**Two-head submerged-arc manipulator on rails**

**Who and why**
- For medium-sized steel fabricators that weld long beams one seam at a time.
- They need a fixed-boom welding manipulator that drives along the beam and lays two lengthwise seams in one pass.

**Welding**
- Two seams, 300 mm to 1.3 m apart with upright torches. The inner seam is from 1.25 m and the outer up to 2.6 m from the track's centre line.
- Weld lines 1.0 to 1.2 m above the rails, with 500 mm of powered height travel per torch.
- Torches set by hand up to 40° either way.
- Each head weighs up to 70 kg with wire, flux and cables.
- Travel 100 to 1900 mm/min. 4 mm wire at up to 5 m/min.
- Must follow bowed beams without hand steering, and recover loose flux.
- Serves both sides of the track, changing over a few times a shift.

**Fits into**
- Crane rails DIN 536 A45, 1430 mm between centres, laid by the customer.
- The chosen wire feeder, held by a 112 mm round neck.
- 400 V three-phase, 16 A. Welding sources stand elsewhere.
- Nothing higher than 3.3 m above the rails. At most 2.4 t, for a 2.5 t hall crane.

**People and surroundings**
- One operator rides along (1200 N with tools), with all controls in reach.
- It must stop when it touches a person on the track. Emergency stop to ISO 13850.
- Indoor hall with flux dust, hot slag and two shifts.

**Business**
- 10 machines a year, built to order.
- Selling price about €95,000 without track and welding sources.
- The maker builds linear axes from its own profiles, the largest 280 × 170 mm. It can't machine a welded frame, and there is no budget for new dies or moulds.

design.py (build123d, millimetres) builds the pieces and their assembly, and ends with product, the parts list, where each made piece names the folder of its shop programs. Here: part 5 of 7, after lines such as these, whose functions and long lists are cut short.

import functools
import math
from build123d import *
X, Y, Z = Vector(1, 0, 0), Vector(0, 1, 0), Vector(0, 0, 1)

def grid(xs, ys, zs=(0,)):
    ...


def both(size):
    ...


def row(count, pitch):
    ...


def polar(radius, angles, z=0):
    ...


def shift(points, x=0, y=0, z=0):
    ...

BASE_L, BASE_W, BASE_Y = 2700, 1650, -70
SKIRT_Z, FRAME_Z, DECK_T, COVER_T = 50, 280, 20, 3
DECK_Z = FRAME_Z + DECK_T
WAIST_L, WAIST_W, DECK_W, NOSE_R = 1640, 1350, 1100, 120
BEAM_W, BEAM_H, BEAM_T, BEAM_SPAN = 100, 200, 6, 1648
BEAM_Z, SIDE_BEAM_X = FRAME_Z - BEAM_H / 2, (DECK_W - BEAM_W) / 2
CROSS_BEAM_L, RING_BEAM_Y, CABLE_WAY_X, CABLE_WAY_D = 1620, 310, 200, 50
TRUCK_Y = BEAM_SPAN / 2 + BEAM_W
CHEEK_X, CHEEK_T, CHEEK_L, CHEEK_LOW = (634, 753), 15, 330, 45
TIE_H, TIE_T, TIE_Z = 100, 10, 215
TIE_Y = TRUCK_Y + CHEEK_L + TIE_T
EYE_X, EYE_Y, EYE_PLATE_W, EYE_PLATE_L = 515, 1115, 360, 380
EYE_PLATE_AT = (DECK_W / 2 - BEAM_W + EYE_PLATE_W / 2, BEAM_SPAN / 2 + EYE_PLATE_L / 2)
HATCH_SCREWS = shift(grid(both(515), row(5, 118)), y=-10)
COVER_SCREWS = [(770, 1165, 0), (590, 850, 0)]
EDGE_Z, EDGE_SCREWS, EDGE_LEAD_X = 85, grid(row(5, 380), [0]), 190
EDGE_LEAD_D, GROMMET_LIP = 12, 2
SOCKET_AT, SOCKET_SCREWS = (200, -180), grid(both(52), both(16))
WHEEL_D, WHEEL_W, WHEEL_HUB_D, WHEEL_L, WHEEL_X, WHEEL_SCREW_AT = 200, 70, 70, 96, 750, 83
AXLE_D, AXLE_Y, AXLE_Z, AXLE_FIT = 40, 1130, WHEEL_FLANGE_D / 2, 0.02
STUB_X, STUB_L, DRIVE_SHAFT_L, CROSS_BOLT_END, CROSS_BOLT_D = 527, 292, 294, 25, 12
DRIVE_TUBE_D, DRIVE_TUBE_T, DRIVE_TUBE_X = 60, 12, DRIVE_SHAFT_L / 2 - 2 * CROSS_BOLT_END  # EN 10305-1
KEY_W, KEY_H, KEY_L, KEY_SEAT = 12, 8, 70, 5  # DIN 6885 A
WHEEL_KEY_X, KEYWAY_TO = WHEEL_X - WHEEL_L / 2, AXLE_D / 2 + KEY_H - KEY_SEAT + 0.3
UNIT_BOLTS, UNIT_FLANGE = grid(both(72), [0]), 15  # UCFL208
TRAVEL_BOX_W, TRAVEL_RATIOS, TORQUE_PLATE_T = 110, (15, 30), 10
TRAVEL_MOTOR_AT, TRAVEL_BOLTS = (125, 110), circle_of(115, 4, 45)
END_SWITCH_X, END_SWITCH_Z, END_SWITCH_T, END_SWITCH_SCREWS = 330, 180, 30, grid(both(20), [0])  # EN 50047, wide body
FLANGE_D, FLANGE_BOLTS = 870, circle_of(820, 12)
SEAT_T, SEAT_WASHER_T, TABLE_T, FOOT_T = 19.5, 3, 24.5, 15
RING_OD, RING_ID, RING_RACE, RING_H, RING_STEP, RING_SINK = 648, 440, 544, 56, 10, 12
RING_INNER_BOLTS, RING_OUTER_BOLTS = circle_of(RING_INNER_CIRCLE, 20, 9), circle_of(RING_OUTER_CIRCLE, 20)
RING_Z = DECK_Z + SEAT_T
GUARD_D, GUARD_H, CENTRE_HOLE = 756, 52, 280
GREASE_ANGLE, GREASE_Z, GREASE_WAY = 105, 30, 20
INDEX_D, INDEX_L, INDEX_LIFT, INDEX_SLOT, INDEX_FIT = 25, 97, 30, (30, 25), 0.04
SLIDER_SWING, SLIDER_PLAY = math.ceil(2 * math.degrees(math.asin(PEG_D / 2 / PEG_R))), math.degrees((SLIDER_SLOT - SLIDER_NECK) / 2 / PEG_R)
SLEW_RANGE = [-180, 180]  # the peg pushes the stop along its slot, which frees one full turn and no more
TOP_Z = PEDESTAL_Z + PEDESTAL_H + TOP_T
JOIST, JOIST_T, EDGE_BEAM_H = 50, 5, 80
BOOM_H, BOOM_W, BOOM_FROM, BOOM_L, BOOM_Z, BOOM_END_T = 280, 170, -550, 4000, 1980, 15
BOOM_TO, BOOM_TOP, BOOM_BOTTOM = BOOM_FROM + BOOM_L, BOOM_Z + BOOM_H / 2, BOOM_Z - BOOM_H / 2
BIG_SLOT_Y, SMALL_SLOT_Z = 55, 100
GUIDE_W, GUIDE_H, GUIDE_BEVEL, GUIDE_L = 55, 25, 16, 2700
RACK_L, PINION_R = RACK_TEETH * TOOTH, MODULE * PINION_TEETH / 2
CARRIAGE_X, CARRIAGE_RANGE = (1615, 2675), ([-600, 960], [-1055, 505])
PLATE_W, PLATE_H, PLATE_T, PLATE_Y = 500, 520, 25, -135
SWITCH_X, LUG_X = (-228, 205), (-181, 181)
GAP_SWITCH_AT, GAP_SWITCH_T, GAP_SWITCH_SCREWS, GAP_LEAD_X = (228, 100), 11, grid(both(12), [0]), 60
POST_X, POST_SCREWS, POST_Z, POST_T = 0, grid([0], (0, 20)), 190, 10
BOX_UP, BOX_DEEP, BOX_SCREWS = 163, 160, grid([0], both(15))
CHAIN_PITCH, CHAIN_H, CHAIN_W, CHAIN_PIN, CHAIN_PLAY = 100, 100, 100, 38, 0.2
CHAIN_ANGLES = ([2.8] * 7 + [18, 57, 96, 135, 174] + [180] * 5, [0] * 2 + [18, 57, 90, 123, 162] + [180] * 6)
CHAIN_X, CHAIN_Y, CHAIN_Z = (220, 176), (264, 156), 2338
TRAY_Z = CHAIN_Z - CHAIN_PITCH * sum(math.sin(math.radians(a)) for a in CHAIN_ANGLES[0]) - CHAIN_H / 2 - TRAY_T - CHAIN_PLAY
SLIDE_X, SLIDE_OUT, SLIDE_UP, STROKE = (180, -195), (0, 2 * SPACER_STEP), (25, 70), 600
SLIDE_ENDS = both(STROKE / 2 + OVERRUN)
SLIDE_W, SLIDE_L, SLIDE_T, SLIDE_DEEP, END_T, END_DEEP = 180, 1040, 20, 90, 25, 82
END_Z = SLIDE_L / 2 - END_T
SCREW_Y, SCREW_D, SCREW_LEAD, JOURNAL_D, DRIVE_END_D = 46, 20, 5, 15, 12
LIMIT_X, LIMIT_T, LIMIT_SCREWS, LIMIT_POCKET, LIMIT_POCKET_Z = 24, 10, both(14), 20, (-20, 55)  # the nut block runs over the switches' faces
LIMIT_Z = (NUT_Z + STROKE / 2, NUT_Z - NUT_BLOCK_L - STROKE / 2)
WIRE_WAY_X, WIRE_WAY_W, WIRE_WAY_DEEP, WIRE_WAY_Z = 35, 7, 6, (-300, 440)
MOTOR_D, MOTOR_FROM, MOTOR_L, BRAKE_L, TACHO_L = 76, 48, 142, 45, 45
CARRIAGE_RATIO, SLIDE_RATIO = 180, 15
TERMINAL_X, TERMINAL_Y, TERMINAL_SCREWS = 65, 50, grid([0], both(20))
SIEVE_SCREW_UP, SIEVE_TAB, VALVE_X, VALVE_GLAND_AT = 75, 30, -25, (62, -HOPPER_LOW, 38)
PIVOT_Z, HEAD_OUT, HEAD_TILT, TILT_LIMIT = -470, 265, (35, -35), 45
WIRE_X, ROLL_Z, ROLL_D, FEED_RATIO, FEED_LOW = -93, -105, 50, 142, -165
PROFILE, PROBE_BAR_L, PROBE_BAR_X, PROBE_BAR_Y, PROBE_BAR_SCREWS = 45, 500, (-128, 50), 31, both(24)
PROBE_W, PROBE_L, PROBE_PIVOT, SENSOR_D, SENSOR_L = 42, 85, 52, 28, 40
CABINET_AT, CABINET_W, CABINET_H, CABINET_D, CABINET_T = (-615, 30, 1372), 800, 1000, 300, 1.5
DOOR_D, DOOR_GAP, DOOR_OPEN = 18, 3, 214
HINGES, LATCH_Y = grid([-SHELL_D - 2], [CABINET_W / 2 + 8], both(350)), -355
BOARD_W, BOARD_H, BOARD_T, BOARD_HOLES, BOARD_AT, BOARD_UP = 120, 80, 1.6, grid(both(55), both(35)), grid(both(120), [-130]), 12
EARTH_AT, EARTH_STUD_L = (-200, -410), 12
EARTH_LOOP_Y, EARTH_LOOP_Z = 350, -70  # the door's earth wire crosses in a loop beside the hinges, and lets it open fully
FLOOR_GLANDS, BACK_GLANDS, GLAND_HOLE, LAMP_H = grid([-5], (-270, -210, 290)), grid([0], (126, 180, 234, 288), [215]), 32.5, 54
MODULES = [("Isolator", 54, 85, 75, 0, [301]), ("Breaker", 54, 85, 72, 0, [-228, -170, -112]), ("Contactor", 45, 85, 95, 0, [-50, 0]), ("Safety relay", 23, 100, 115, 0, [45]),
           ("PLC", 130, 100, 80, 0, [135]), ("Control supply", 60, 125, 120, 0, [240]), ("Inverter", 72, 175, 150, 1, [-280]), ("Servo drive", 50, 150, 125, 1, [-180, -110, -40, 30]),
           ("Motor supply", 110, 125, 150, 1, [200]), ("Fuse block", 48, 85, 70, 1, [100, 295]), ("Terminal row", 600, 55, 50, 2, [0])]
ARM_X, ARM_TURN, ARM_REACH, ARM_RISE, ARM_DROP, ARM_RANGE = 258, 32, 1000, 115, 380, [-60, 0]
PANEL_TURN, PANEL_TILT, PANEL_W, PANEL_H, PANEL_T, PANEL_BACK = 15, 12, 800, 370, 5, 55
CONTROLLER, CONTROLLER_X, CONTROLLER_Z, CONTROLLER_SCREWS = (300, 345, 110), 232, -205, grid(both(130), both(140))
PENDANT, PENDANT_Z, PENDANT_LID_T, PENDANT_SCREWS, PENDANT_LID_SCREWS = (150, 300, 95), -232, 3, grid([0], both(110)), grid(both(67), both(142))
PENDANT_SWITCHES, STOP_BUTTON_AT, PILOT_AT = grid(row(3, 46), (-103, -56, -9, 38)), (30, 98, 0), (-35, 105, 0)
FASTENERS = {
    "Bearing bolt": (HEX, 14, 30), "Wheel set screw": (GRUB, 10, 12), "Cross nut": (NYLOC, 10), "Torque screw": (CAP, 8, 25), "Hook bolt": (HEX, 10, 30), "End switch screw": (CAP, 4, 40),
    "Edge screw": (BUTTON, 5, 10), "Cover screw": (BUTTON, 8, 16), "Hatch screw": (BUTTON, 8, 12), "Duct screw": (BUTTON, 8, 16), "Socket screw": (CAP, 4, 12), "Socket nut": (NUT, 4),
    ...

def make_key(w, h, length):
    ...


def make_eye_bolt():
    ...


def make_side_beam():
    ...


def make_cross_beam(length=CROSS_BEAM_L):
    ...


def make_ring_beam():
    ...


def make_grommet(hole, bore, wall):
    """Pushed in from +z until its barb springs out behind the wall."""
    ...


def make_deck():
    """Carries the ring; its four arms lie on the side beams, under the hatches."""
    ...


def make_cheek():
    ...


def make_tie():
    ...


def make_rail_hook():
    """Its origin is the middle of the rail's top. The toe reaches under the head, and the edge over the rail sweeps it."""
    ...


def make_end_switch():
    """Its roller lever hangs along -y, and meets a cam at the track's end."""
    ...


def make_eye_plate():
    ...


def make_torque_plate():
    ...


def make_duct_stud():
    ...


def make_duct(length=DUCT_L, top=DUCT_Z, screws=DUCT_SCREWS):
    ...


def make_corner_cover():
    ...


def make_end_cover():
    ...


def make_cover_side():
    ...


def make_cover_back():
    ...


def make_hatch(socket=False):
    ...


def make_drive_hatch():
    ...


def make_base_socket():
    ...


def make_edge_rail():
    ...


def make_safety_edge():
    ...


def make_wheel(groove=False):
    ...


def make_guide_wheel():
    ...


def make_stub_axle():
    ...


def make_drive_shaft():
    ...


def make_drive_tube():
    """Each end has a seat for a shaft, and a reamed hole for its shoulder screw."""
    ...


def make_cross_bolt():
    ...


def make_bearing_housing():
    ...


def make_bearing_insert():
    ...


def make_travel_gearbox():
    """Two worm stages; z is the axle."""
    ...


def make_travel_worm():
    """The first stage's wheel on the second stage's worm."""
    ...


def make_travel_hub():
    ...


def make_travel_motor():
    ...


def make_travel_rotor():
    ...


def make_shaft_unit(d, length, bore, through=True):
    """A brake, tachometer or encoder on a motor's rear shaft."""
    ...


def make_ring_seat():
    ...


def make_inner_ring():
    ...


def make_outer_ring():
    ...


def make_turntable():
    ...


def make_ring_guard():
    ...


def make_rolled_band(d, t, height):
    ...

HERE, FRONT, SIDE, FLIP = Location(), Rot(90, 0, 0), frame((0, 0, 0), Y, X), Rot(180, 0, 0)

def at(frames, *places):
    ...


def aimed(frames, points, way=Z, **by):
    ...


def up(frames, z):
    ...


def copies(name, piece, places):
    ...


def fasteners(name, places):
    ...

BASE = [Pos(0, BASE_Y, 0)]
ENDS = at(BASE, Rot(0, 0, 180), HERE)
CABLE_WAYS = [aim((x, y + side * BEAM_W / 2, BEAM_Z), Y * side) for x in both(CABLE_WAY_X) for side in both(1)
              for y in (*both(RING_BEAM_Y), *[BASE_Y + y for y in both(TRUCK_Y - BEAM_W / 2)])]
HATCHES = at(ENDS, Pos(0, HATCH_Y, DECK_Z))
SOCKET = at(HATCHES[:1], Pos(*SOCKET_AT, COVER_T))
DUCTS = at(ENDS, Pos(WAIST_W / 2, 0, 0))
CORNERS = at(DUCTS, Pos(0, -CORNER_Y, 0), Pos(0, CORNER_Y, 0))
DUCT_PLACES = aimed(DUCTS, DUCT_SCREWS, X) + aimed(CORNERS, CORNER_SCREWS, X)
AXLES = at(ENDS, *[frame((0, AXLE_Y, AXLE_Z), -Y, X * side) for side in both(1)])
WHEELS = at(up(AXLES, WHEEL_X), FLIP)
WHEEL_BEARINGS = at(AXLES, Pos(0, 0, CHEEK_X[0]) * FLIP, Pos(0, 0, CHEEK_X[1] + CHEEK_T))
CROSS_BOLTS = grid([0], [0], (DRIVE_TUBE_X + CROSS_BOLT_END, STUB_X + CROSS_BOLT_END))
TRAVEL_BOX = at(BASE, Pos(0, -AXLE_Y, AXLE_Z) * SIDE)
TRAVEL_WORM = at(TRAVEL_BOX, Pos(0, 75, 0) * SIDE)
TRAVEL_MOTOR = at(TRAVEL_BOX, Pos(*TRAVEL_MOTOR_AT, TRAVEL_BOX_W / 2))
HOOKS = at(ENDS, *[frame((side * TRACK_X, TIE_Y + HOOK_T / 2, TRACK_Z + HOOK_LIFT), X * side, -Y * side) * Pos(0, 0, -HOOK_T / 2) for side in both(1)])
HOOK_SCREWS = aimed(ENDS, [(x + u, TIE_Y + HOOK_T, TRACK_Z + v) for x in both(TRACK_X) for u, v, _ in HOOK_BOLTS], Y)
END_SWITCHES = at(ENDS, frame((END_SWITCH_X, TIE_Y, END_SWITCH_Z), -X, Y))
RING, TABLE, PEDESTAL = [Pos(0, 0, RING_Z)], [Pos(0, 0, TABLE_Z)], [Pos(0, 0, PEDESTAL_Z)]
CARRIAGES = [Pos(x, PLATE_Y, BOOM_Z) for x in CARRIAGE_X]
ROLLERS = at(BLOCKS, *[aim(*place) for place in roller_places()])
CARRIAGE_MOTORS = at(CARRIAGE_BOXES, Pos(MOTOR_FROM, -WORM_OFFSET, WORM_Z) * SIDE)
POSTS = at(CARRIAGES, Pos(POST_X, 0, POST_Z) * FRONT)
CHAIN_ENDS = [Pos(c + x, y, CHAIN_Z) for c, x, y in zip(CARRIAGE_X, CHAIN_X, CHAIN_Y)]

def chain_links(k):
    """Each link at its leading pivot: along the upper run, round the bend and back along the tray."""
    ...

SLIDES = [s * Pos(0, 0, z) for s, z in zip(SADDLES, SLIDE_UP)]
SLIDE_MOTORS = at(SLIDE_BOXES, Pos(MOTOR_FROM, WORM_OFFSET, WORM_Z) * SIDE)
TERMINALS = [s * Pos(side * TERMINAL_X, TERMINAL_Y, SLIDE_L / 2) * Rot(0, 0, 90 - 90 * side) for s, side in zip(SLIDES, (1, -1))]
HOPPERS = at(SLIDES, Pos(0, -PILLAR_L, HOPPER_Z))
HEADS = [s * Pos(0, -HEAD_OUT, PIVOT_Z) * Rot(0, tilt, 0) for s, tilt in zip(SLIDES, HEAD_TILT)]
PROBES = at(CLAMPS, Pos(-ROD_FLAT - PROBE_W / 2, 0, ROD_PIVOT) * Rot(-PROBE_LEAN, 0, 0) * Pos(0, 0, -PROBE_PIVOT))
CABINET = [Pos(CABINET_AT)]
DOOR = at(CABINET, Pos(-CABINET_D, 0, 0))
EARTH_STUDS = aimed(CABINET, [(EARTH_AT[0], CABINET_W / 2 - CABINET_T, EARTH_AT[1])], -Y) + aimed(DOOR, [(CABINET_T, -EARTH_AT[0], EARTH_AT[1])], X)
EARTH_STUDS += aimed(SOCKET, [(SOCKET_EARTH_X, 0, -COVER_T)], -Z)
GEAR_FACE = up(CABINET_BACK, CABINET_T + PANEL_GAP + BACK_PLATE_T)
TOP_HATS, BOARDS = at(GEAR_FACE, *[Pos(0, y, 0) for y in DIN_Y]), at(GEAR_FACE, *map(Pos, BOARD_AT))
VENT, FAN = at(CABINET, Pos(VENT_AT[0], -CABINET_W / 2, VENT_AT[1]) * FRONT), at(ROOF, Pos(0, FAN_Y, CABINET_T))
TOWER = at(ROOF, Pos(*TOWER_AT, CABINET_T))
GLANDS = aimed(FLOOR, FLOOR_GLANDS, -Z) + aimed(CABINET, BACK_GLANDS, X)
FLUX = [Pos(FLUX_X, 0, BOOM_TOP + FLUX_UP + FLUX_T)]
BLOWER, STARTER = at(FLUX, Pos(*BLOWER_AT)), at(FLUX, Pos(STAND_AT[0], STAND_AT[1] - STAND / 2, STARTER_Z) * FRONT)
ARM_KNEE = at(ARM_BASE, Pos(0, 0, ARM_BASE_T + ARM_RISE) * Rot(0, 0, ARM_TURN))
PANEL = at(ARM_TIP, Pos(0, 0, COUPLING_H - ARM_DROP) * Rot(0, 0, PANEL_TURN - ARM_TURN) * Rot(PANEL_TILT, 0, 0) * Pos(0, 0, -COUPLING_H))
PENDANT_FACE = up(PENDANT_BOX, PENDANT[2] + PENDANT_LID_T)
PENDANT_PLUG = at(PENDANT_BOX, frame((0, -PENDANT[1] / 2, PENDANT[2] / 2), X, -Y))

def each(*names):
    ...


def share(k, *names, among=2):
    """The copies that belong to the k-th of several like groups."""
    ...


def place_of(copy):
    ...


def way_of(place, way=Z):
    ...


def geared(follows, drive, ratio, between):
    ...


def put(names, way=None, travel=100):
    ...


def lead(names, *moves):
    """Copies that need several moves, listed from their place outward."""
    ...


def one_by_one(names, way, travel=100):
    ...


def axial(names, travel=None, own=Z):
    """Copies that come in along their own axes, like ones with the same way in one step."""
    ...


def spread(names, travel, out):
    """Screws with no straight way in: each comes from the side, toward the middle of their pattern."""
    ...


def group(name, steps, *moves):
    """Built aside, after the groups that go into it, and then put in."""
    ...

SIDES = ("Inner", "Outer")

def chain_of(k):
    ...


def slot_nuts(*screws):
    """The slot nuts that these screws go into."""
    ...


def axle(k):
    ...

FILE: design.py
def stops():
    found = [(name, end, "Stop slider-1", "Ring seat-1") for name, ends in (("slew", SLEW_RANGE), ("slew stop", both(SLIDER_SWING))) for end in ends]
    found += [("panel", end, "Arm swivel-1", "Arm foot-1") for end in ARM_RANGE]
    found += [("door", DOOR_OPEN, "Door-1", "Hinge pin half-1"), ("index pin", 0, "Index pin-1", "Turntable-1"), ("index pin", INDEX_LIFT, "Index circlip-1", "Turntable-1")]
    for k, n in enumerate((1, 2)):
        found += [(f"carriage {n}", CARRIAGE_RANGE[k][k], f"Stop block-{n}", f"Buffer-{n}"), (f"carriage {n}", CARRIAGE_RANGE[k][1 - k], *each("Carriage buffer"))]
        found += [(f"slide {n}", -end - SLIDE_UP[k], post, f"Saddle-{n}") for end, post in zip(SLIDE_ENDS, share(k, "Stop post"))]
        found += [(f"head {n}", end - HEAD_TILT[k], f"Swivel stud-{n}", f"Dog screw-{n}") for end in both(TILT_LIMIT)] + [(f"idle arm {n}", 0, f"Idle roll-{n}", f"Drive roll-{n}")]
    return [{"joint": name, "at": end, "between": pair} for name, end, *pair in found]


def couples():
    found = [geared("travel worm", "travel", TRAVEL_RATIOS[1], ["Travel worm-1", "Travel worm wheel-1"]), geared("travel rotor", "travel worm", TRAVEL_RATIOS[0], ["Travel motor rotor-1", "Travel worm-1"])]
    for n in (1, 2):
        found += [
            {"follows": f"wheel {n}", "drive": "travel", "ratio": 1, "between": [f"Stub axle-{n}", f"Cross bolt-{2 * n}"]},
            {"follows": f"pinion {n}", "drive": f"carriage {n}", "ratio": math.degrees(1 / PINION_R), "between": [f"Pinion-{n}", "Rack-1"]},
            geared(f"carriage rotor {n}", f"pinion {n}", CARRIAGE_RATIO, [f"Carriage motor rotor-{n}", f"Carriage worm wheel-{n}"]),
            geared(f"ball screw {n}", f"slide {n}", 360 / SCREW_LEAD, [f"Ball screw-{n}", f"Ball nut-{n}"]),
            geared(f"slide rotor {n}", f"ball screw {n}", SLIDE_RATIO, [f"Slide motor rotor-{n}", f"Slide worm wheel-{n}"]),
            geared(f"feed rotor {n}", f"wire feed {n}", FEED_RATIO, [f"Feed motor rotor-{n}", f"Drive roll-{n}"]),
            {"follows": f"idle roll {n}", "drive": f"wire feed {n}", "between": [f"Idle roll-{n}", f"Drive roll-{n}"], "friction": True},  # by way of the wire between them
        ]
    return found + [{"follows": f"roller {k + 1}", "drive": f"carriage {k // 8 + 1}", "between": [copy, f"V guide-{k // 4 % 2 + 1}"], "friction": True} for k, copy in enumerate(each("Roller"))]


# ---- Order of assembly

def base_steps():
    steps = [
        *put("Deck-1"), *put(each("Side beam"), -Z), *put(each("Ring beam"), -Z, 220), *put(each("Cross beam"), Z, 240), *put(each("Cheek", "Torque plate"), Z, 260),
        *put(each("Tie"), Z, 150), *put(each("Eye plate"), Z), *axial(each("Duct stud", "Beam grommet"), 30),
        *put(each("Travel gearbox", "Travel worm", "Travel worm wheel", "Travel motor stator", "Travel motor rotor", "Travel brake", "Travel encoder"), Z, 300), *axial(each("Torque screw")),
        *group("drive shaft", put("Drive shaft-1") + axial(["Axle key-5"], 20, X), -X * 230, Z * 240),
    ]
    for k in range(4):
        n, out, (wheel, key, *_) = k + 1, way_of(AXLES[k]), axle(k)
        inner, outer = [[f"Bearing housing-{m}", f"Bearing inner ring-{m}"] for m in (2 * n - 1, 2 * n)]
        steps += [*(lead(f"Drive tube-{n}", out * 55, -Z * 120) if k < 2 else []), *put(inner, -Z, 120), *put(wheel, -Z, 180),
                  *group(f"stub axle {n}", put(f"Stub axle-{n}") + axial([key], 20, X), out * 300), *put(outer, out)]
    steps += [*axial(each("Bearing bolt", "Wheel set screw")), *axial(each("Cross bolt"), 80), *axial(each("Cross nut")), *put(each("Rail hook"), Z), *axial(each("End switch"), 50),
              *axial(each("Hook bolt", "End switch screw"))]
    for k in (0, 1):
        cover = [*put(f"End cover-{k + 1}"), *put(share(k, "Cover side"), -Z, 300), *put(share(k, "Cover back"), -Z, 300), *axial(share(k, "Cover grommet"), 20),
                 *put(share(k, "Edge rail", "Safety edge"), way_of(ENDS[k], Y)), *axial(share(k, "Edge screw"))]
        steps += group(f"end cover {k + 1}", cover, Z * 300)
    hatch = [*put("Drive hatch-1"), *axial(["Earth stud-3", "Earth nut-3"], 30), *put("Supply connector-1", Z), *axial(each("Socket screw", "Socket nut"))]
    return steps + [*axial(each("Cover screw")), *axial(each("Lifting eye"), 40), *group("drive hatch", hatch, Z * 100), *put("Rear hatch-1", Z), *axial(each("Hatch screw")),
                    *axial(each("Side duct", "Corner cover"), 300, X), *axial(each("Duct screw"))]


def column_steps():
    ring_seat = [*put("Ring seat-1"), *group("slew stop", put("Stop slider-1") + put("Stop ring-1", Z), Z * 100), *put("Slider washer-1", -Z), *axial(each("Slider bolt", "Slider nut"))]
    table = [*put("Turntable-1"), *put("Ring guard-1", -Z), *group("slew peg", put("Slew peg-1") + put("Peg buffer-1", Z), -Z * 100), *put("Index pin-1", Z), *put("Index circlip-1", -Z, 50),
             *group("index guide", put("Index guide-1") + axial(each("Index detent"), 20), -Z * 100), *axial(each("Index guide screw"))]
    pedestal = [*put("Pedestal foot-1"), *put(each("Pedestal side", "Pedestal cable side"), Z), *put(each("Pedestal end"), Z, 320), *put("Pedestal top-1", Z), *put("Pedestal grommet-1", -X)]
    column = [*put("Column-1"), *lead(each("Column doubler"), Y * 30, -Z * 200), *put("Column foot-1", -Z), *put("Column head-1", Z), *put("Strut-1", X, 700)]
    platform = [*put("Joist-2"), *put(each("Rung"), Z), *put(["Joist-1", "Edge beam-1"], Z), *put(each("Joist cap", "Edge beam cap"), -Y), *put("Platform hanger-1", Y)]
    return [
        *group("ring seat", ring_seat, Z * 100), *put(each("Seat washer"), Z), *axial(each("Seat bolt")), *put(each("Slewing inner ring", "Slewing outer ring"), Z), *axial(each("Inner ring screw")),
        *group("turntable", table, Z * 100), *axial(each("Outer ring screw")), *group("pedestal", pedestal, Z * 100), *spread(each("Flange bolt"), 62, 300), *spread(each("Flange nut"), 23, 150),
        *put(share(0, "Brake screw", "Brake lever"), Z, 120), *put(share(1, "Brake screw", "Brake lever"), Z, 120), *axial(each("Foot plug", "Pedestal cover", "Pedestal cover screw"), 30),
        *group("column", column, Z * 100), *axial(each("Column bolt")),
        *group("platform", platform, -Y * 600), *axial(each("Platform bolt")), *put("Tread plate-1", Z), *axial(each("Tread screw")),
    ]


def boom_steps():
    tray = [*put("Chain tray-1"), *put("Chain tray-2", X), *put("Tray divider-1", Z), *put(each("Outrigger"), -Z), *put(each("Outrigger foot"), -Y)]
    from_root = lambda names: sorted(names, key=lambda copy: place_of(copy).position.X)
    return [
        *put("Boom-1", Z), *put(each("Column slot bar"), -X, 1300), *axial(each("Boom bolt")), *put(from_root(each("Slot block"))[::-1], -X, 1000),
        *put(each("Guide slot bar"), X, GUIDE_L + 20), *put(from_root(slot_nuts(*each("Stop screw", "Outrigger screw"))), X, BOOM_L), *axial(each("V guide"), 40), *axial(each("Guide screw")),
        *put("Rack-1", -Y), *axial(each("Rack screw")), *group("chain tray", tray, Y * 100), *axial(each("Outrigger screw")),
    ]


def slide_steps(k):
    mine = lambda *names: share(k, *names)
    thrust = zip(mine("Thrust bearing inner ring"), mine("Thrust bearing outer ring"))
    low_post, high_post = mine("Stop post")
    saddle = [*put(mine("Saddle")), *put(mine("Nut block"), -Y), *axial(mine("Nut block screw")), *put(each("Dowel")[2 * k:2 * k + 2], Y, 30)]
    screw = [
        *put(mine("Top plate")), *put(high_post, -Z, 20), *put(mine("Terminal box", "Elbow plug"), Z), *axial(mine("Terminal box screw")), *put(mine("Ball screw", "Ball nut"), -Z, 240),
        *[step for rings in thrust for step in put(list(rings), Z, 120)], *one_by_one(mine("Lock nut", "Bearing cap"), Z), *axial(mine("Screw key"), 15, X),
    ]
    return [
        *put(mine("Slide plate")), *put(mine("Profile rail"), Y), *axial(mine("Rail screw")), *put(mine("Rail carriage"), Z, 700), *put(mine("Bottom plate"), Y), *axial(mine("Bottom plate screw")),
        *put(low_post, Z, 20), *put(mine("End bearing inner ring", "End bearing outer ring"), Z, 20), *group(f"saddle {k + 1}", saddle, Y * 100), *axial(mine("Runner screw"), 50),
        *group(f"screw set {k + 1}", screw, Z * SLIDE_L), *axial(mine("Top plate screw"), 40), *axial(mine("Nut screw"), 90), *put(mine("Stool"), Z),
        *put(mine("Slide gearbox", "Slide worm wheel", "Slide motor stator", "Slide motor rotor", "Slide brake", "Slide tachometer"), Z), *axial(mine("Stool screw")),
        *put(mine("Limit switch"), Y), *axial(mine("Limit screw", "Face screw")), *put(each(f"{SIDES[k]} top bellows", f"{SIDES[k]} bottom bellows"), Y),
    ]


def spacer_steps():
    steps = []
    for k in (0, 1):
        near, far = share(k, "Spacer flange")
        spacer = [*put(f"Spacer-{k + 1}"), *put(near, Y), *put(far, -Y), *axial(share(k, "Spacer screw"), 45), *put(each("Dowel")[4 + 2 * k:6 + 2 * k], Y, 30)]
        steps += group(f"spacer {k + 1}", spacer, -Y * 100) + axial(each("Spacer bolt", "Spacer nut") if k else each("Spacer root screw"))
    return steps


def carriage_steps(k):
    n, mine = k + 1, lambda *names: share(k, *names)
    steps = put(f"{SIDES[k]} carriage plate-1") + put(mine("Eccentric pin"), Y, 40)
    for b in range(4 * k, 4 * k + 4):
        rollers = [step for r in (2 * b, 2 * b + 1) for step in put([f"Roller stud-{r + 1}", f"Roller-{r + 1}"], way_of(ROLLERS[r]))]
        steps += group(f"roller block {b + 1}", put(f"Roller block-{b + 1}") + rollers, Y * 50)
    steps += [*axial(mine("Block screw", "Eccentric lock screw"), 60), *put([f"Stop block-{n}", f"Stop block-{n + 4}", f"Nip guard-{n}"], Y), *axial(mine("Lug screw", "Nip guard screw"), 45), *axial(mine("Track switch"), 40),
              *group(f"junction box {n}", [*put(mine("Box post")), *put(mine("Junction box"), Y), *axial(mine("Box screw"))], Z * 100), *axial(mine("Post screw")),
              *put(f"{SIDES[k]} chain driver-1", Y), *axial(mine("Driver screw")), *axial(mine("Carriage buffer"), 30),
              *(spacer_steps() if k else axial(each("Gap switch", "Gap switch screw"), 30))]
    slide = group(f"slide {n}", slide_steps(k), -Y * 100)  # goes on after the eccentric pins are set on the boom
    slide += [*axial(each("Outer saddle screw")), *put("Spacer gusset-1", -Z, 220), *axial(each("Prop screw"))] if k else axial(each("Saddle screw"), BOOM_W + 80)
    gearmotor = [*put(mine("Carriage gearbox", "Carriage worm wheel", "Carriage motor stator", "Carriage motor rotor", "Carriage tachometer")),
                 *put(mine("Motor plate"), Y), *axial(mine("Gearbox screw")), *put(mine("Pinion"), Y), *axial(mine("Pinion set screw"))]
    links, pins = chain_of(k)[:len(CHAIN_ANGLES[k])], chain_of(k)[len(CHAIN_ANGLES[k]):]
    chain = put(mine("Chain end")) + [step for link in links + mine("Chain anchor") for step in axial([link], CHAIN_PITCH, X)] + axial(pins, 20)
    return [*group(f"carriage {n}", steps, X * (BOOM_TO + 400 - CARRIAGE_X[k])), *group(f"carriage drive {n}", gearmotor, -Y * 70, X * both(400)[k]), *lead(mine("Motor plate screw"), -Y * 110, (-X, Z)[k] * 400), *slide,
            *group(f"cable chain {n}", chain, Z * 20, X * (BOOM_TO + 400 - CARRIAGE_X[k])), *axial(mine("Chain screw", "Chain nut", "Anchor nut"))]


def head_steps(k):
    n, mine = k + 1, lambda *names: share(k, *names)
    down = way_of(HEADS[k], -Z)
    hopper = [*put(mine("Hopper back")), *put(mine("Hopper side"), -Y), *put(mine("Hopper front"), -Y, 220), *group(f"flux valve {n}", put(mine("Flux valve")) + put(mine("Valve seal"), -Y), Z * 400), *axial(mine("Valve gland"), 20),
              *group(f"sieve {n}", put(mine("Sieve")) + axial(mine("Clinch nut"), 10), Z * 240), *axial(mine("Sieve screw"))]
    bar = [*put(f"{SIDES[k]} probe bar-1"), *put(slot_nuts(*mine("Holder screw")), X, PROBE_BAR_L), *axial(mine("Bar cap"), 20), *put(mine("Probe holder"), -Y), *axial(mine("Holder screw"))]
    for p in (2 * k, 2 * k + 1):
        its, tip = lambda *names: share(p, *names, among=4), way_of(PROBES[p], -Z)
        probe = [*put(its("Probe body")), *put(its("Probe sensor", "Probe stick"), tip), *put(its("Probe nose"), tip), *axial(its("Nose screw", "Sensor screw")), *put(its("Probe finger"), tip),
                 *axial(its("Probe gland"), 20), *put(its("Probe rod"), X), *axial(its("Probe screw"))]
        bar += [*put(its("Rod clamp"), -Y), *put(its("Star knob stud", "Star knob"), X, 35), *put(its("Clamp lever stud", "Clamp lever"), -X, 45), *group(f"probe {p + 1}", probe, -Z * 100),
                *put(its("Rod circlip"), Z, 10)]
    return [
        *axial(mine("Pillar"), 20), *group(f"hopper {n}", hopper, -Y * 100), *axial(mine("Hopper screw", "Valve screw")), *group(f"probe bar {n}", bar, -Z * 100), *axial(mine("Bar screw")),
        *one_by_one(mine("Insulator", "Swivel block"), -Y), *axial(mine("Insulating bush", "Mount washer", "Mount screw"), 60),
        *group(f"band {n}", put(mine("Band")) + put(mine("Swivel stud"), Y), -Y * 100), *axial(mine("Dog screw", "Swivel bolt")),
        *put(mine("Feed gearbox", "Feed motor stator", "Feed motor rotor", "Feed tachometer", "Feed plate", "Drive roll", "Idle arm", "Idle roll", "Idle spring", "Straightener", "Straightener roll"), -Y, 160),
        *put(mine("Band cap"), -Y), *axial(mine("Band screw")), *group(f"current lug {n}", put(mine("Current lug")) + axial(mine("Lug bolt", "Lug nut")), down * 30),
        *axial(mine("Lug keeper screw")), *one_by_one(mine("Nozzle", "Contact tip"), down, 30), *one_by_one(mine("Nozzle sleeve", "Cone collar"), down, 260), *axial(mine("Sleeve screw"), 20),
        *group(f"flux cone {n}", [*put(mine("Flux cone")), *axial(mine("Flux spout"), 30), *put(mine("Cone nose"), down, 20)], down * 150), *axial(mine("Cone screw")),
    ]


def cabinet_steps():
    steps = []
    for k in (0, 1):
        plates, level = each("Arm plate")[k::2], lambda *names: [copy for copy in each(*names) if (place_of(copy).position.Z > CABINET_AT[2]) == k]
        nuts = sorted(slot_nuts(*level("Carrier screw", "Cabinet screw")), key=lambda nut: place_of(nut).position.Y)
        steps += [*group(f"cabinet arm {k + 1}", put(f"Cabinet arm-{k + 1}") + axial(plates, 30, -Z) + axial(level("Arm screw"), 40), -Z * 100), *[step for pair in (0, 1) for step in spread(level("Arm root screw")[pair::2], 30, 200)],
                  *group(f"carrier {k + 1}", put(level("Cabinet carrier")) + put(nuts, Y, CABINET_W) + axial(level("Carrier cap"), 20), -X * 100), *spread(level("Carrier screw"), 30, 200)]
    box = [*put("Cabinet shell-1"), *put("Cabinet roof-1", Z), *put("Cabinet floor-1", -Z), *put(each("Hinge pin half"), Y), *axial(["Earth stud-1", "Earth nut-1"], 30), *axial(each("Cabinet gland", "Gland nut", "Vent", "Roof fan"), 20),
           *axial(each("Vent screw")), *lead(each("Fan screw"), -Z * 50, -X * CABINET_D), *put(each("Tower foot", "Green lamp", "Red lamp", "Tower cap"), Z), *axial(["Panel nut-2"], 20)]
    devices = sorted(each(*[m[0] for m in MODULES]), key=lambda copy: place_of(copy).position.Y)
    gear = [*put("Back plate-1"), *axial(each("Top-hat rail", "Top-hat screw", "Top-hat nut", "Standoff", "Tracker board", "Board screw"), 20), *put(devices, Y, CABINET_W)]
    door = [*put("Door-1"), *put(each("Hinge socket half"), Y), *axial(["Earth stud-2", "Earth nut-2"], 30), *put("Door seal-1", X), *put(each("Latch body", "Latch spindle"), -X), *put("Panel nut-1", X)]
    door, hung = group("door", door, Z * 26, -X * 100)
    hung["turn"] = {"at": list((CABINET[0] * Pos(HINGES[0])).position), "axis": list(-Z), "angle": 90}  # it is hung open, and swung shut
    return steps + [*group("cabinet", box, -X * 100), *put(each("Plate spacer"), -X, CABINET_D), *group("switchgear", gear, -X * CABINET_D), *axial(each("Cabinet screw")),
                    *axial(["Panel nut-4"], 20), *put("Isolator shaft-1", -Y), *put("Isolator handle-1", -Y),
                    door, hung, *put("Latch cam-1", X, 30)]


def flux_steps():
    canister = [*put("Canister floor-1"), *put("Canister-1", Z), *put("Inlet baffle-1", Z, 200), *axial(each("Canister inlet"), 30), *axial(each("Inlet cuff"), 80), *put("Canister ring-1", -Z, 40)]
    unit = [*put("Flux tray-1"), *put("Stand-1", Z), *put(each("Cradle"), X), *put("Starter-1", -Y), *axial(each("Starter screw")), *put(each("Blower", "Blower plug"), Z, 400), *axial(each("Blower screw"))]
    return [*put(each("Tray leg"), Z), *group("flux unit", unit, Z * 100), *axial(each("Flux tray screw")), *group("canister", canister, Z * 20, (X + Y) * 300), {"put": ["Strap-1"], "in_place": "tied"},
            *put(each("Filter lid", "Lid clip", "Shaker handle"), Z, 260), *group("hose", put("Suction hose-1") + put(each("Hose clip"), -Z, 20), Z * 400)]


def panel_steps():
    front = way_of(PENDANT_FACE[0])
    lid = [*put("Pendant lid-1"), *put(each("Switch body", "Switch knob", "Held switch body", "Held switch knob"), front), *put("Pilot lamp-1", front), *put(each("Stop button body", "Stop button head"), front), *axial(["Panel nut-3"], 60)]
    panel = [*put("Panel-1"), *[step for k in (0, 1) for step in put(share(k, "Controller case", "Controller face", "Controller flap", "Controller knob"), front, 150)],
             *put(each("Pendant box", "Pendant plug"), front, 150), *axial(each("Controller screw", "Pendant screw")), *group("pendant lid", lid, front * 100), *axial(each("Lid screw"))]
    return [*put("Arm base-1", Z, 30), *axial(each("Arm base screw")), *put(each("Arm foot", "Arm swivel", "Arm tube", "Arm elbow", "Arm drop tube", "Arm coupling"), Z),
            *spread(each("Arm foot screw"), 28, 200), *group("panel", panel, way_of(PANEL[0], -Z) * 100), *axial(each("Coupling screw", "Coupling nut"))]


def order():
    ends = [*put(each("Stop block")[2:4], -Y), *axial(each("Stop screw", "Buffer", "Boom end", "Boom end screw"), 40)]
    return (base_steps() + column_steps() + boom_steps() + carriage_steps(0) + carriage_steps(1) + ends + head_steps(0) + head_steps(1)
            + cabinet_steps() + panel_steps() + flux_steps())


# ---- Cables

BLACK, GREY, WHITE, EARTH = "black rubber", "#8a8f9a rubber", "#dcdcdc rubber", "green-yellow plastic"
SLACK = 1000  # the bend of a cable that hangs free


def on(body, *points, place=HERE):
    return [(body, (place * Pos(p)).position) for p in points]


def cable(d, finish, corners, bend=None):
    """Runs from corner to corner, and rounds each as far as its legs allow."""
    legs = [b - a for (_, a), (_, b) in zip(corners, corners[1:])]
    turns = [0, *[math.tan(math.radians(a.get_angle(b)) / 2) + 0.01 for a, b in zip(legs, legs[1:])], 0]
    radii = [min(bend or 5 * d, leg.length / (a + b)) for leg, a, b in zip(legs, turns, turns[1:])]
    through = [(*corners[0], legs[0].normalized())]
    for k, (body, corner) in enumerate(corners[1:], 1):
        back = turns[k] * min(radii[k - 1:k + 1])
        for side, leg in zip(both(1), legs[k - 1:k + 1]):
            point = corner + leg.normalized() * side * back
            if (point - through[-1][1]).length > 0.5:
                through.append((body, point, leg.normalized()))
    return {"d": d, "finish": finish, "through": [[body, [round(v, 2) for v in point], [round(v, 4) for v in way]] for body, point, way in through]}


def terminal(copy, side, x=0, out=175):
    """From a device's upper or lower terminal out to the plane of the wiring."""
    _, _, h, depth, _, _ = next(m for m in MODULES if m[0] == copy.rpartition("-")[0])
    return on("column", (x, side * (h / 2 - 8), 0.7 * depth), (x, side * (h / 2 - 8), out), place=place_of(copy))


def from_cabinet(gland, x=0, y=0):
    """From the terminal row out through a gland."""
    place, along = GLANDS[gland], CABINET_AT[1] - (GLANDS[gland] * Pos(x, y)).position.Y
    if gland < len(FLOOR_GLANDS):
        inside = on("column", (x, y, -165), place=place)
        return terminal("Terminal row-1", -1, along)[:1] + inside
    return terminal("Terminal row-1", 1, along + x, 215 + y) + on("column", (x, y, -235 - y), place=place)


def cabinet_wires():
    links = [("Terminal row-1", 1, 240, "Isolator-1", -1, 0), ("Isolator-1", 1, -18, "Breaker-1", 1, 0), ("Isolator-1", 1, 0, "Breaker-2", 1, 0), ("Isolator-1", 1, 18, "Breaker-3", 1, 0),
             ("Breaker-1", -1, 0, "Contactor-1", 1, 0), ("Contactor-1", -1, 0, "Contactor-2", 1, 0), ("Contactor-2", -1, -9, "Inverter-1", 1, 0), ("Contactor-2", -1, 9, "Motor supply-1", 1, 0),
             ("Breaker-2", -1, 0, "Control supply-1", 1, 0), ("Breaker-3", -1, 0, "Terminal row-1", 1, -260), ("Control supply-1", -1, 0, "Fuse block-2", 1, 9), ("Fuse block-2", 1, -9, "PLC-1", 1, 36),
             ("Fuse block-2", 1, -18, "Safety relay-1", 1, 6), ("Safety relay-1", 1, 0, "PLC-1", 1, -36), ("Safety relay-1", 1, -6, "Contactor-1", 1, 16), ("Safety relay-1", -1, -6, "Contactor-2", 1, 16),
             ("Safety relay-1", -1, 6, "Terminal row-1", 1, 70), ("PLC-1", -1, 0, "Terminal row-1", 1, 130), ("Inverter-1", -1, 0, "Terminal row-1", 1, 200),
             ("Fuse block-2", -1, 0, "Terminal row-1", 1, 260), ("PLC-1", -1, -54, "Inverter-1", 1, 18), ("Motor supply-1", -1, 0, "Fuse block-1", -1, 0),
             *[link for k, drive in enumerate(each("Servo drive"))
               for link in (("Fuse block-1", 1, 12 * k - 18, drive, 1, -9), ("PLC-1", -1, 9 * k - 42, drive, 1, 9), (drive, -1, 0, "Terminal row-1", 1, 30 * k - 90))]]
    wires = [cable(6, BLACK, terminal(*link[:3], 165 + 7 * (k % 4)) + terminal(*link[3:], 165 + 7 * (k % 4))[::-1]) for k, link in enumerate(links)]
    wires += [cable(5, GREY, on("column", (0, 8 - BOARD_H / 2, BOARD_UP + BOARD_T), (0, 8 - BOARD_H / 2, 82), place=board) + terminal("Terminal row-1", 1, x + 20, 82)[::-1]) for board, (x, _, _) in zip(BOARDS, BOARD_AT)]
    to_wall = on("column", (-250, -390, 130), place=GEAR_FACE[0]) + on("column", (0, 0, 80), (0, 0, EARTH_STUD_L), place=EARTH_STUDS[0])
    to_door = (on("column", (-EARTH_LOOP_Y, -340, 150), (-EARTH_LOOP_Y, EARTH_LOOP_Z, 150), (-EARTH_LOOP_Y, EARTH_LOOP_Z, 230), place=GEAR_FACE[0])
               + on("door", (50, EARTH_LOOP_Y, EARTH_AT[1]), place=DOOR[0]) + on("door", (0, 0, 48), (0, 0, EARTH_STUD_L), place=EARTH_STUDS[1]))
    for x, out, way, bend in ((-290, 110, to_wall, SLACK), (-180, 150, to_door, 60)):
        wires.append(cable(5, EARTH, terminal("Terminal row-1", -1, x, out) + way, bend))
    return wires + [cable(5, GREY, on("column", (0, 0, top), (0, 0, -50), place=place) + on("column", (x, 440, 200), place=GEAR_FACE[0]) + terminal("Terminal row-1", 1, x, 200)[::-1])
                    for place, top, x in ((FAN[0], 44, 170), (TOWER[0], 100, 280))]


def base_cables():
    def through_ring(x, y, window):
        """In at the pedestal's grommet and down the slewing axis; about a metre hangs free to take the twist."""
        return on("column", (-300, window, 525), (-110, window, 525), (x, y, 525), (x, y, 380))

    signal = lambda k: from_cabinet(2, *polar(5, [120 * k])[0][:2]) + on("column", (*polar(5, [120 * k])[0][:2], 70), place=GLANDS[2]) + on("column", (-420, -60 - 8 * k, 610)) + through_ring(8 * k - 8, 24, -118 - 8 * k)
    motor = lambda *points: on("base", *points, place=TRAVEL_MOTOR[0])
    switch = lambda k, *points: on("base", *shift(points, END_SWITCH_X, TIE_Y + END_SWITCH_T / 2, END_SWITCH_Z - 30), place=ENDS[k])
    return [
        cable(22, BLACK, on("base", (-60, 0, 48), (-230, 0, 48), place=SOCKET[0]) + on("base", (110, -700, 600), (-150, -720, 610), (-270, -790, 316), (-200, -960, 316), (-520, -1060, 316),
                                                                                      (-530, -640, 316), (-640, -440, 330), (-560, -420, 590), (-480, -330, 316), (-720, 0, 300), (-760, 250, 12), (-760, 600, 12)), SLACK),
        cable(20, BLACK, from_cabinet(0) + on("column", (-760, -240, 500)) + through_ring(-14, -8, -178) + on("base", (-14, -8, BEAM_Z), (-CABLE_WAY_X - 10, -130, BEAM_Z), (-CABLE_WAY_X - 10, -690, BEAM_Z))
              + on("base", (10, 0, 8), place=SOCKET[0])),
        cable(5, EARTH, on("base", (-25, 0, 8), (-25, 0, -70), place=SOCKET[0]) + on("base", (0, 0, 70 - COVER_T), (0, 0, EARTH_STUD_L), place=EARTH_STUDS[2]), SLACK),
        cable(14, BLACK, from_cabinet(1) + on("column", (-760, -180, 560)) + through_ring(14, -8, -153) + on("base", (14, -8, BEAM_Z), (CABLE_WAY_X - 8, -130, BEAM_Z), (CABLE_WAY_X - 8, -440, BEAM_Z),
              (-CABLE_WAY_X, -820, BEAM_Z), (-CABLE_WAY_X, -1100, BEAM_Z), (-130, -1260, 250)) + motor((-185, 25, 90), (-100, 25, 90))),
        cable(5, BLACK, motor((-85, 20, 130), (-85, 20, 155), (-105, 0, 190 + BRAKE_L / 2), (-64, 0, 190 + BRAKE_L / 2))),
        cable(6, GREY, signal(0) + on("base", (-8, 24, BEAM_Z - 14), (CABLE_WAY_X + 12, -90, BEAM_Z), (CABLE_WAY_X + 12, -860, BEAM_Z), (CABLE_WAY_X + 12, -996, BEAM_Z - 8), (CABLE_WAY_X + 12, -1040, 120), (380, -1075, 120))
              + motor((0, 70, 325), (0, 70, 210 + BRAKE_L), (0, 51, 210 + BRAKE_L))),
        cable(6, GREY, signal(1) + on("base", (0, 24, BEAM_Z - 30), (14 - CABLE_WAY_X, -150, BEAM_Z - 10), (14 - CABLE_WAY_X, -1040, BEAM_Z - 12)) + switch(0, (-130, 0, 0), (-28, 0, 0))),
        cable(6, GREY, signal(2) + on("base", (8, 24, BEAM_Z + 20), (CABLE_WAY_X, 150, BEAM_Z), (CABLE_WAY_X, 900, BEAM_Z)) + switch(1, (-130, 0, 0), (-28, 0, 0))),
        *[cable(6, GREY, switch(k, (28, 0, 0), (75, 0, 0)) + on("base", *shift([(END_SWITCH_X + 75, -35, 0), (EDGE_LEAD_X, -35, 0), (EDGE_LEAD_X, 0, 0)], y=BASE_L / 2, z=EDGE_Z), place=end)) for k, end in enumerate(ENDS)],
        cable(10, WHITE, on("base", (*FLANGE_BOLTS[3][:2], RING_Z + 10), (0, 450, 350), (105, 690, 312), (700, 660, 325), (1000, 620, 220), (1200, 600, 145)), SLACK),
    ]


def boom_cables():
    knee, panel = lambda *points: on("panel", *points, place=ARM_KNEE[0]), lambda *points: on("panel", *points, place=PANEL[0])

    def along_arm(s, gland):
        return (from_cabinet(*gland) + on("column", (*gland[1:], 150 + s), place=GLANDS[gland[0]]) + on("column", (-465 + s, 235 + s, 2060), (120, 235 + s, 2060), (ARM_X - 60, 100, 2300 + s))
                + knee((0, 0, 50 + s), (0, -200, 50 + s), (-12, 190 - ARM_REACH, 50 + s), (-62, 140 - ARM_REACH + s, 0)))

    coil = [(480, -330), (130, -340), (170, -660), (520, -690), (560, -400), (300, -270), (120, -480), (300, -720), (640, -720)]
    return [
        cable(21, GREY, along_arm(0, (4, 0, 0)) + panel((-90, 100, 0), (-90, 90, -380)) + on("panel", (580, -720, 1150), (620, -600, 840))
              + on("column", *[(x, y, TOP_Z + JOIST + (18 if k < 4 else 40)) for k, (x, y) in enumerate(coil)])
              + on("panel", (890, -760, 900), (850, -750, 1200)) + on("panel", (0, 0, 170), (0, 0, 90), place=PENDANT_PLUG[0]), 200),
        *[cable(8, GREY, along_arm(s, (6, x, 4)) + panel((0, 110 + s, -40), (side, 130, CONTROLLER_Z), (side, PANEL_BACK, CONTROLLER_Z))) for s, x, side in zip((17, 27), both(4.5), both(CONTROLLER_X))],
        cable(8, BLACK, from_cabinet(6, 0, -5) + on("column", (0, -5, 100), place=GLANDS[6]) + on("column", (-240, 320, 20), (-10, 100, 20), (-10, -160, 20), place=FLUX[0])
              + on("column", (-15, -140, 28), (-15, -75, 28), place=STARTER[0])),
        cable(11, BLACK, on("column", (15, -75, 28), (15, -210, 28), place=STARTER[0]) + on("column", (90, -175, 10), (-140, -175, 10), (-130, -150, 120), (-40, -131, 178), (43, -131, 178), place=BLOWER[0]), 80),
    ]

def carriage_cables(k):
    carriage, slide, head = (f"{body} {k + 1}" for body in ("carriage", "slide", "head"))
    box = lambda x, z, out=45: on(carriage, (x, BOX_UP + z, out), (x, BOX_UP + z, 0), place=POSTS[k])
    links = [link.position for link in chain_links(k)[::-1]] + [CHAIN_ENDS[k].position]
    found = [
        cable(21, GREY, from_cabinet(5 - 2 * k) + on("column", (-450, CHAIN_Y[k], CABINET_AT[2] + BACK_GLANDS[0][2]), (-450, CHAIN_Y[k], TRAY_Z + 14), (600, CHAIN_Y[k], TRAY_Z + 14))
              + on(carriage, *links) + on(carriage, (0, BOX_UP, PLATE_Y - CHAIN_Y[k]), (0, BOX_UP, -BOX_DEEP), place=POSTS[k] * Pos(-35, 0, 0)), 70),
        cable(4, WHITE, on(carriage, (SWITCH_X[k], -10, 20 - SMALL_SLOT_Z), (SWITCH_X[k], -10, -35), (POST_X + both(20)[k], -10, 10), (POST_X + both(20)[k], -25, 240), place=CARRIAGES[k]) + box(both(20)[k], -22, 25), 60),
    ]
    for d, out, z, entry in ((7, MOTOR_D / 2 + 8, MOTOR_L - 18, 5), (5, 37, MOTOR_L + TACHO_L / 2, 20)):
        found.append(cable(d, GREY, on(carriage, (0, out, z), (0, 85, z), place=CARRIAGE_MOTORS[k]) + box(22 if k else -36, entry, 137)))
    for d, out, z, x in ((7, MOTOR_D / 2 + 8, MOTOR_L - 18, -5), (5, 41, MOTOR_L + BRAKE_L / 2, 1), (5, 37, MOTOR_L + BRAKE_L + TACHO_L / 2, 6)):
        found.append(cable(d, WHITE, on(slide, (0, out, z), (0, 73 + x / 2, z), place=SLIDE_MOTORS[k]) + on(slide, (x, 0, 125 + 25 * k + x), (x, 0, 68), place=TERMINALS[k]), 70))
    down = both(TERMINAL_X)[1 - k]
    for z, s in zip(LIMIT_Z, both(1.6)):
        found.append(cable(3, BLACK, on(slide, (down, TERMINAL_Y + s, SLIDE_L / 2 + 20), (down, TERMINAL_Y + s, END_Z - 25 + 2 * s), (down / 2, 40, END_Z - 30 + 2 * s), (down / 3, 28, END_Z - 55 + 2 * s),
                                        *([(WIRE_WAY_X, 27, END_Z - 75), (WIRE_WAY_X, 17, END_Z - 110), (WIRE_WAY_X, 17, z + 52)] if z < 0 else [(LIMIT_X, 25, z + 72)]),
                                        (LIMIT_X, 15, z + 34), (LIMIT_X, 15, z + 20), place=SLIDES[k]), 10))
    plug = on(slide, (70, 0, 88), (70, 0, 135), place=TERMINALS[k])
    feed_back = on(head, (70, 36, 110), (70, 100, 110), place=HEADS[k])
    probe = lambda p: on(slide, (0, 0, SENSOR_L), (0, 0, PROBE_L + 28), (0, 0, PROBE_L + 85), place=PROBES[2 * k + p])
    found.append(cable(6, BLACK, on(slide, *shift([VALVE_GLAND_AT], y=14), *shift([VALVE_GLAND_AT], y=-60), (20, (-210, -255)[k], 60), place=HOPPERS[k]) + on(head, (70, (-90, -125)[k], 150), (70, -36, 150), place=HEADS[k]), SLACK))
    if k == 0:
        return found + [
            cable(12, WHITE, plug + on(slide, (1830, -105, 2660), (1692, -125, 2520), (1692, -152, 2260)) + on(carriage, (1692, -152, 1850), (1604, -152, 1850), (1645, -152, 2272))
                  + box(30, -31, -12)[:1], SLACK),  # hangs before the carriage plate, clear of the boom
            cable(4, WHITE, on(carriage, *grid((GAP_SWITCH_AT[0] - 16, GAP_LEAD_X), [PLATE_T + 8], GAP_SWITCH_AT[1:]), (GAP_LEAD_X, -14, GAP_SWITCH_AT[1]), (50, -14, 300), place=CARRIAGES[k]) + box(36, -20, 20)),
            cable(10, BLACK, feed_back + on(slide, (1690, -400, 1660), (1690, -350, 1280), (1400, -140, 1270), (1430, -160, 1520)) + on(carriage, (1555, -180, 1900), (1579, -200, 2200)) + box(-36, -22, 65), SLACK),
            cable(7, GREY, probe(0) + on(slide, (1290, -170, 1260), (1255, -170, 900), (1560, -150, 905), (1540, -150, 1400)) + on(carriage, (1580, -150, 1730), (1591, -170, 2200)) + box(-22, 5), SLACK),
            cable(7, GREY, probe(1) + on(slide, (1720, -170, 1340), (1730, -185, 885), (1320, -185, 890), (1400, -150, 1260), (1530, -150, 1440)) + on(carriage, (1570, -150, 1730), (1582, -170, 2200)) + box(-34, -8), SLACK),
        ]
    loop = lambda s: on(carriage, (2590 + s, -270, 1690), (2720 + s, -270, 1850), (2700 + s, -290, 2100 + s), (2600, -470 - s, 2110), (2620, -560 - s, 1770), (2700, -330 - s, 1720), (2745 + s, -220, 2100), (2850 + s, -170, 2370))
    side = lambda z: on(carriage, (130, BOX_UP + z + 20, -25), (45, BOX_UP + z, -25), place=POSTS[k])
    return found + [
        cable(12, WHITE, plug + on(slide, (2400, -590, 2705), (2420, -590, 2300)) + on(carriage, (2440, -470, 2060), (2500, -260, 2130), (2540, -110, 2325), (2630, -110, 2325)), SLACK),
        cable(10, BLACK, feed_back + on(slide, (2640, -850, 1630), (2680, -640, 1560), (2660, -620, 1240), (2770, -600, 1260), (2720, -500, 1560)) + loop(-12) + side(-18), SLACK),
        cable(7, GREY, probe(0) + on(slide, (2470, -640, 1310), (2480, -640, 1100), (2790, -640, 1115), (2760, -560, 1450)) + loop(0) + side(0), SLACK),
        cable(7, GREY, probe(1) + on(slide, (2650, -640, 1320), (2670, -660, 1130), (2810, -660, 1135), (2775, -560, 1450)) + loop(10) + side(16), SLACK),
    ]


def pendant_wires():
    """A pair from each switch and lamp to the pendant's connector."""
    backs = sorted(shift([*PENDANT_SWITCHES, PILOT_AT], z=-32) + shift([STOP_BUTTON_AT], z=-47))
    return [cable(3, BLACK, on("panel", (x, y, z), (x, y, -70 - y / 10), (pin, -132, -56), (pin, -PENDANT[1] / 2, -56), place=PENDANT_FACE[0])) for (x, y, z), pin in zip(backs, row(len(backs), 5))]


def cables():
    return base_cables() + boom_cables() + carriage_cables(0) + carriage_cables(1) + cabinet_wires() + pendant_wires()


if __name__ == "__main__":
    assembly = Compound(children=[
        *copies("Side beam", make_side_beam(), at(BASE, *[Pos(x, 0, BEAM_Z) * FRONT for x in both(SIDE_BEAM_X)])),  # Side beam
        *copies("Cross beam", make_cross_beam(), at(ENDS, Pos(0, TRUCK_Y - BEAM_W / 2, BEAM_Z) * SIDE)),  # Cross beam
        *copies("Ring beam", make_ring_beam(), [Pos(0, y, BEAM_Z) * SIDE for y in both(RING_BEAM_Y)]),  # Ring beam
        *copies("Deck", make_deck(), up(BASE, FRAME_Z)),  # Deck
        *copies("Cheek", make_cheek(), at(ENDS, *[Pos(side * (x + CHEEK_T / 2) - CHEEK_T / 2, AXLE_Y, AXLE_Z) * SIDE for side in both(1) for x in CHEEK_X])),  # Cheek
        *copies("Tie", make_tie(), at(ENDS, Pos(0, TIE_Y, TIE_Z) * FRONT)),  # Tie
        *copies("Eye plate", make_eye_plate(), at(at(ENDS, Pos(0, 0, FRAME_Z + DECK_T / 2)), *[Rot(0, turn, 0) * Pos(*EYE_PLATE_AT, -DECK_T / 2) for turn in (180, 0)])),  # Eye plate
        *copies("Torque plate", make_torque_plate(), up(TRAVEL_BOX, -TRAVEL_BOX_W / 2 - TORQUE_PLATE_T)),  # Torque plate
        *copies("Duct stud", make_duct_stud(), up(DUCT_PLACES, -COVER_T)),  # Duct stud
        *copies("Beam grommet", make_grommet(CABLE_WAY_D, 44, BEAM_T), CABLE_WAYS),  # Beam grommet
        *copies("Travel gearbox", make_travel_gearbox(), TRAVEL_BOX),  # Travel gearbox
        *copies("Travel worm", make_travel_worm(), TRAVEL_WORM),  # Travel worm
        *copies("Travel worm wheel", make_travel_hub(), TRAVEL_BOX),  # Travel worm wheel
        *copies("Travel motor stator", make_travel_motor(), TRAVEL_MOTOR),  # Travel motor stator
        *copies("Travel motor rotor", make_travel_rotor(), TRAVEL_MOTOR),  # Travel motor rotor
        *copies("Travel brake", make_shaft_unit(116, BRAKE_L, 16), at(TRAVEL_MOTOR, Pos(0, 0, 190) * Rot(0, 0, 90))),  # Travel brake
        *copies("Travel encoder", make_shaft_unit(90, 40, 16, False), up(TRAVEL_MOTOR, 190 + BRAKE_L)),  # Travel encoder
        *fasteners("Torque screw", aimed(TRAVEL_BOX, TRAVEL_BOLTS, -Z, z=-TRAVEL_BOX_W / 2 - TORQUE_PLATE_T)),  # Torque screw
        *copies("Drive shaft", make_drive_shaft(), TRAVEL_BOX),  # Drive shaft
        *copies("Drive tube", make_drive_tube(), up(AXLES[:2], DRIVE_TUBE_X)),  # Drive tube
        *copies("Stub axle", make_stub_axle(), up(AXLES, STUB_X)),  # Stub axle
        *copies("Axle key", make_key(KEY_W, KEY_H, KEY_L), at(up(AXLES, WHEEL_KEY_X) + TRAVEL_BOX, Pos(AXLE_D / 2 - KEY_SEAT, 0, 0))),  # Axle key
        *copies("Guide wheel", make_guide_wheel(), WHEELS[::3]),  # Guide wheel
        *copies("Plain wheel", make_wheel(), WHEELS[1:3]),  # Plain wheel
        *fasteners("Wheel set screw", aimed(AXLES, [(-AXLE_D / 2 - FASTENERS["Wheel set screw"][2], 0, WHEEL_X - WHEEL_SCREW_AT)], -X)),  # Wheel set screw
        *copies("Cross bolt", make_cross_bolt(), aimed(AXLES[:2], CROSS_BOLTS, -X, x=-DRIVE_TUBE_D / 2)),  # Cross bolt
        *fasteners("Cross nut", aimed(AXLES[:2], CROSS_BOLTS, X, x=DRIVE_TUBE_D / 2)),  # Cross nut
        *copies("Bearing housing", make_bearing_housing(), WHEEL_BEARINGS),  # Bearing housing
        *copies("Bearing inner ring", make_bearing_insert(), WHEEL_BEARINGS),  # Bearing inner ring
        *fasteners("Bearing bolt", aimed(WHEEL_BEARINGS, UNIT_BOLTS, z=UNIT_FLANGE)),  # Bearing bolt
        *copies("Rail hook", make_rail_hook(), HOOKS),  # Rail hook
        *fasteners("Hook bolt", HOOK_SCREWS),  # Hook bolt
        *copies("End switch", make_end_switch(), END_SWITCHES),  # End switch
        *fasteners("End switch screw", aimed(END_SWITCHES, END_SWITCH_SCREWS, z=END_SWITCH_T)),  # End switch screw
        *copies("End cover", make_end_cover(), ENDS),  # End cover
        *copies("Cover side", make_cover_side(), at(ENDS, *[Pos(x, WAIST_L / 2, SKIRT_Z) * SIDE for x in (-BASE_W / 2, BASE_W / 2 - COVER_T)])),  # Cover side
        *copies("Cover back", make_cover_back(), at(ENDS, *[Pos(x, WAIST_L / 2 + COVER_T, (DECK_Z + SKIRT_Z) / 2) * FRONT for x in both((BASE_W + WAIST_W) / 4 - COVER_T)])),  # Cover back
        *copies("Cover grommet", make_grommet(EDGE_LEAD_D, 8, COVER_T), aimed(ENDS, [(EDGE_LEAD_X, BASE_L / 2, EDGE_Z)], Y)),  # Cover grommet
        *copies("Edge rail", make_edge_rail(), at(ENDS, Pos(0, BASE_L / 2, EDGE_Z))),  # Edge rail
        *copies("Safety edge", make_safety_edge(), at(ENDS, Pos(0, BASE_L / 2, EDGE_Z))),  # Safety edge
        *fasteners("Edge screw", aimed(ENDS, EDGE_SCREWS, -Y, y=BASE_L / 2 - COVER_T, z=EDGE_Z)),  # Edge screw
        *fasteners("Cover screw", aimed(ENDS, [(side * x, y, 0) for x, y, _ in COVER_SCREWS for side in both(1)], z=DECK_Z + COVER_T)),  # Cover screw
        *copies("Lifting eye", make_eye_bolt(), at(ENDS, Pos(-EYE_X, EYE_Y, DECK_Z + COVER_T), Pos(EYE_X, EYE_Y, DECK_Z + COVER_T) * Rot(0, 0, -60))),  # Lifting eye
        *copies("Drive hatch", make_drive_hatch(), HATCHES[:1]),  # Drive hatch
        *copies("Rear hatch", make_hatch(), HATCHES[1:]),  # Rear hatch
        *fasteners("Hatch screw", aimed(HATCHES, HATCH_SCREWS, z=COVER_T)),  # Hatch screw
        *copies("Supply connector", make_base_socket(), SOCKET),  # Supply connector
        *fasteners("Socket screw", aimed(SOCKET, SOCKET_SCREWS, z=5)),  # Socket screw
        *fasteners("Socket nut", aimed(SOCKET, SOCKET_SCREWS, -Z, z=-COVER_T)),  # Socket nut
        *copies("Side duct", make_duct(), DUCTS),  # Side duct
        *copies("Corner cover", make_corner_cover(), CORNERS),  # Corner cover
        *fasteners("Duct screw", DUCT_PLACES),  # Duct screw
        *copies("Ring seat", make_ring_seat(), [Pos(0, 0, DECK_Z)]),  # Ring seat
        *copies("Seat washer", make_rolled_band(30, 6.5, SEAT_WASHER_T), aimed(RING, FLANGE_BOLTS)),  # Seat washer
        *fasteners("Seat bolt", aimed(RING, FLANGE_BOLTS, z=SEAT_WASHER_T)),  # Seat bolt
        *copies("Slewing inner ring", make_inner_ring(), RING),  # Slewing inner ring
        *fasteners("Inner ring screw", aimed(RING, RING_INNER_BOLTS, z=RING_H - RING_STEP - RING_SINK)),  # Inner ring screw
        *copies("Slewing outer ring", make_outer_ring(), RING),  # Slewing outer ring
        *copies("Turntable", make_turntable(), TABLE),  # Turntable
        *copies("Ring guard", make_ring_guard(), at(up(TABLE, -GUARD_H), Rot(0, 0, GREASE_ANGLE))),  # Ring guard
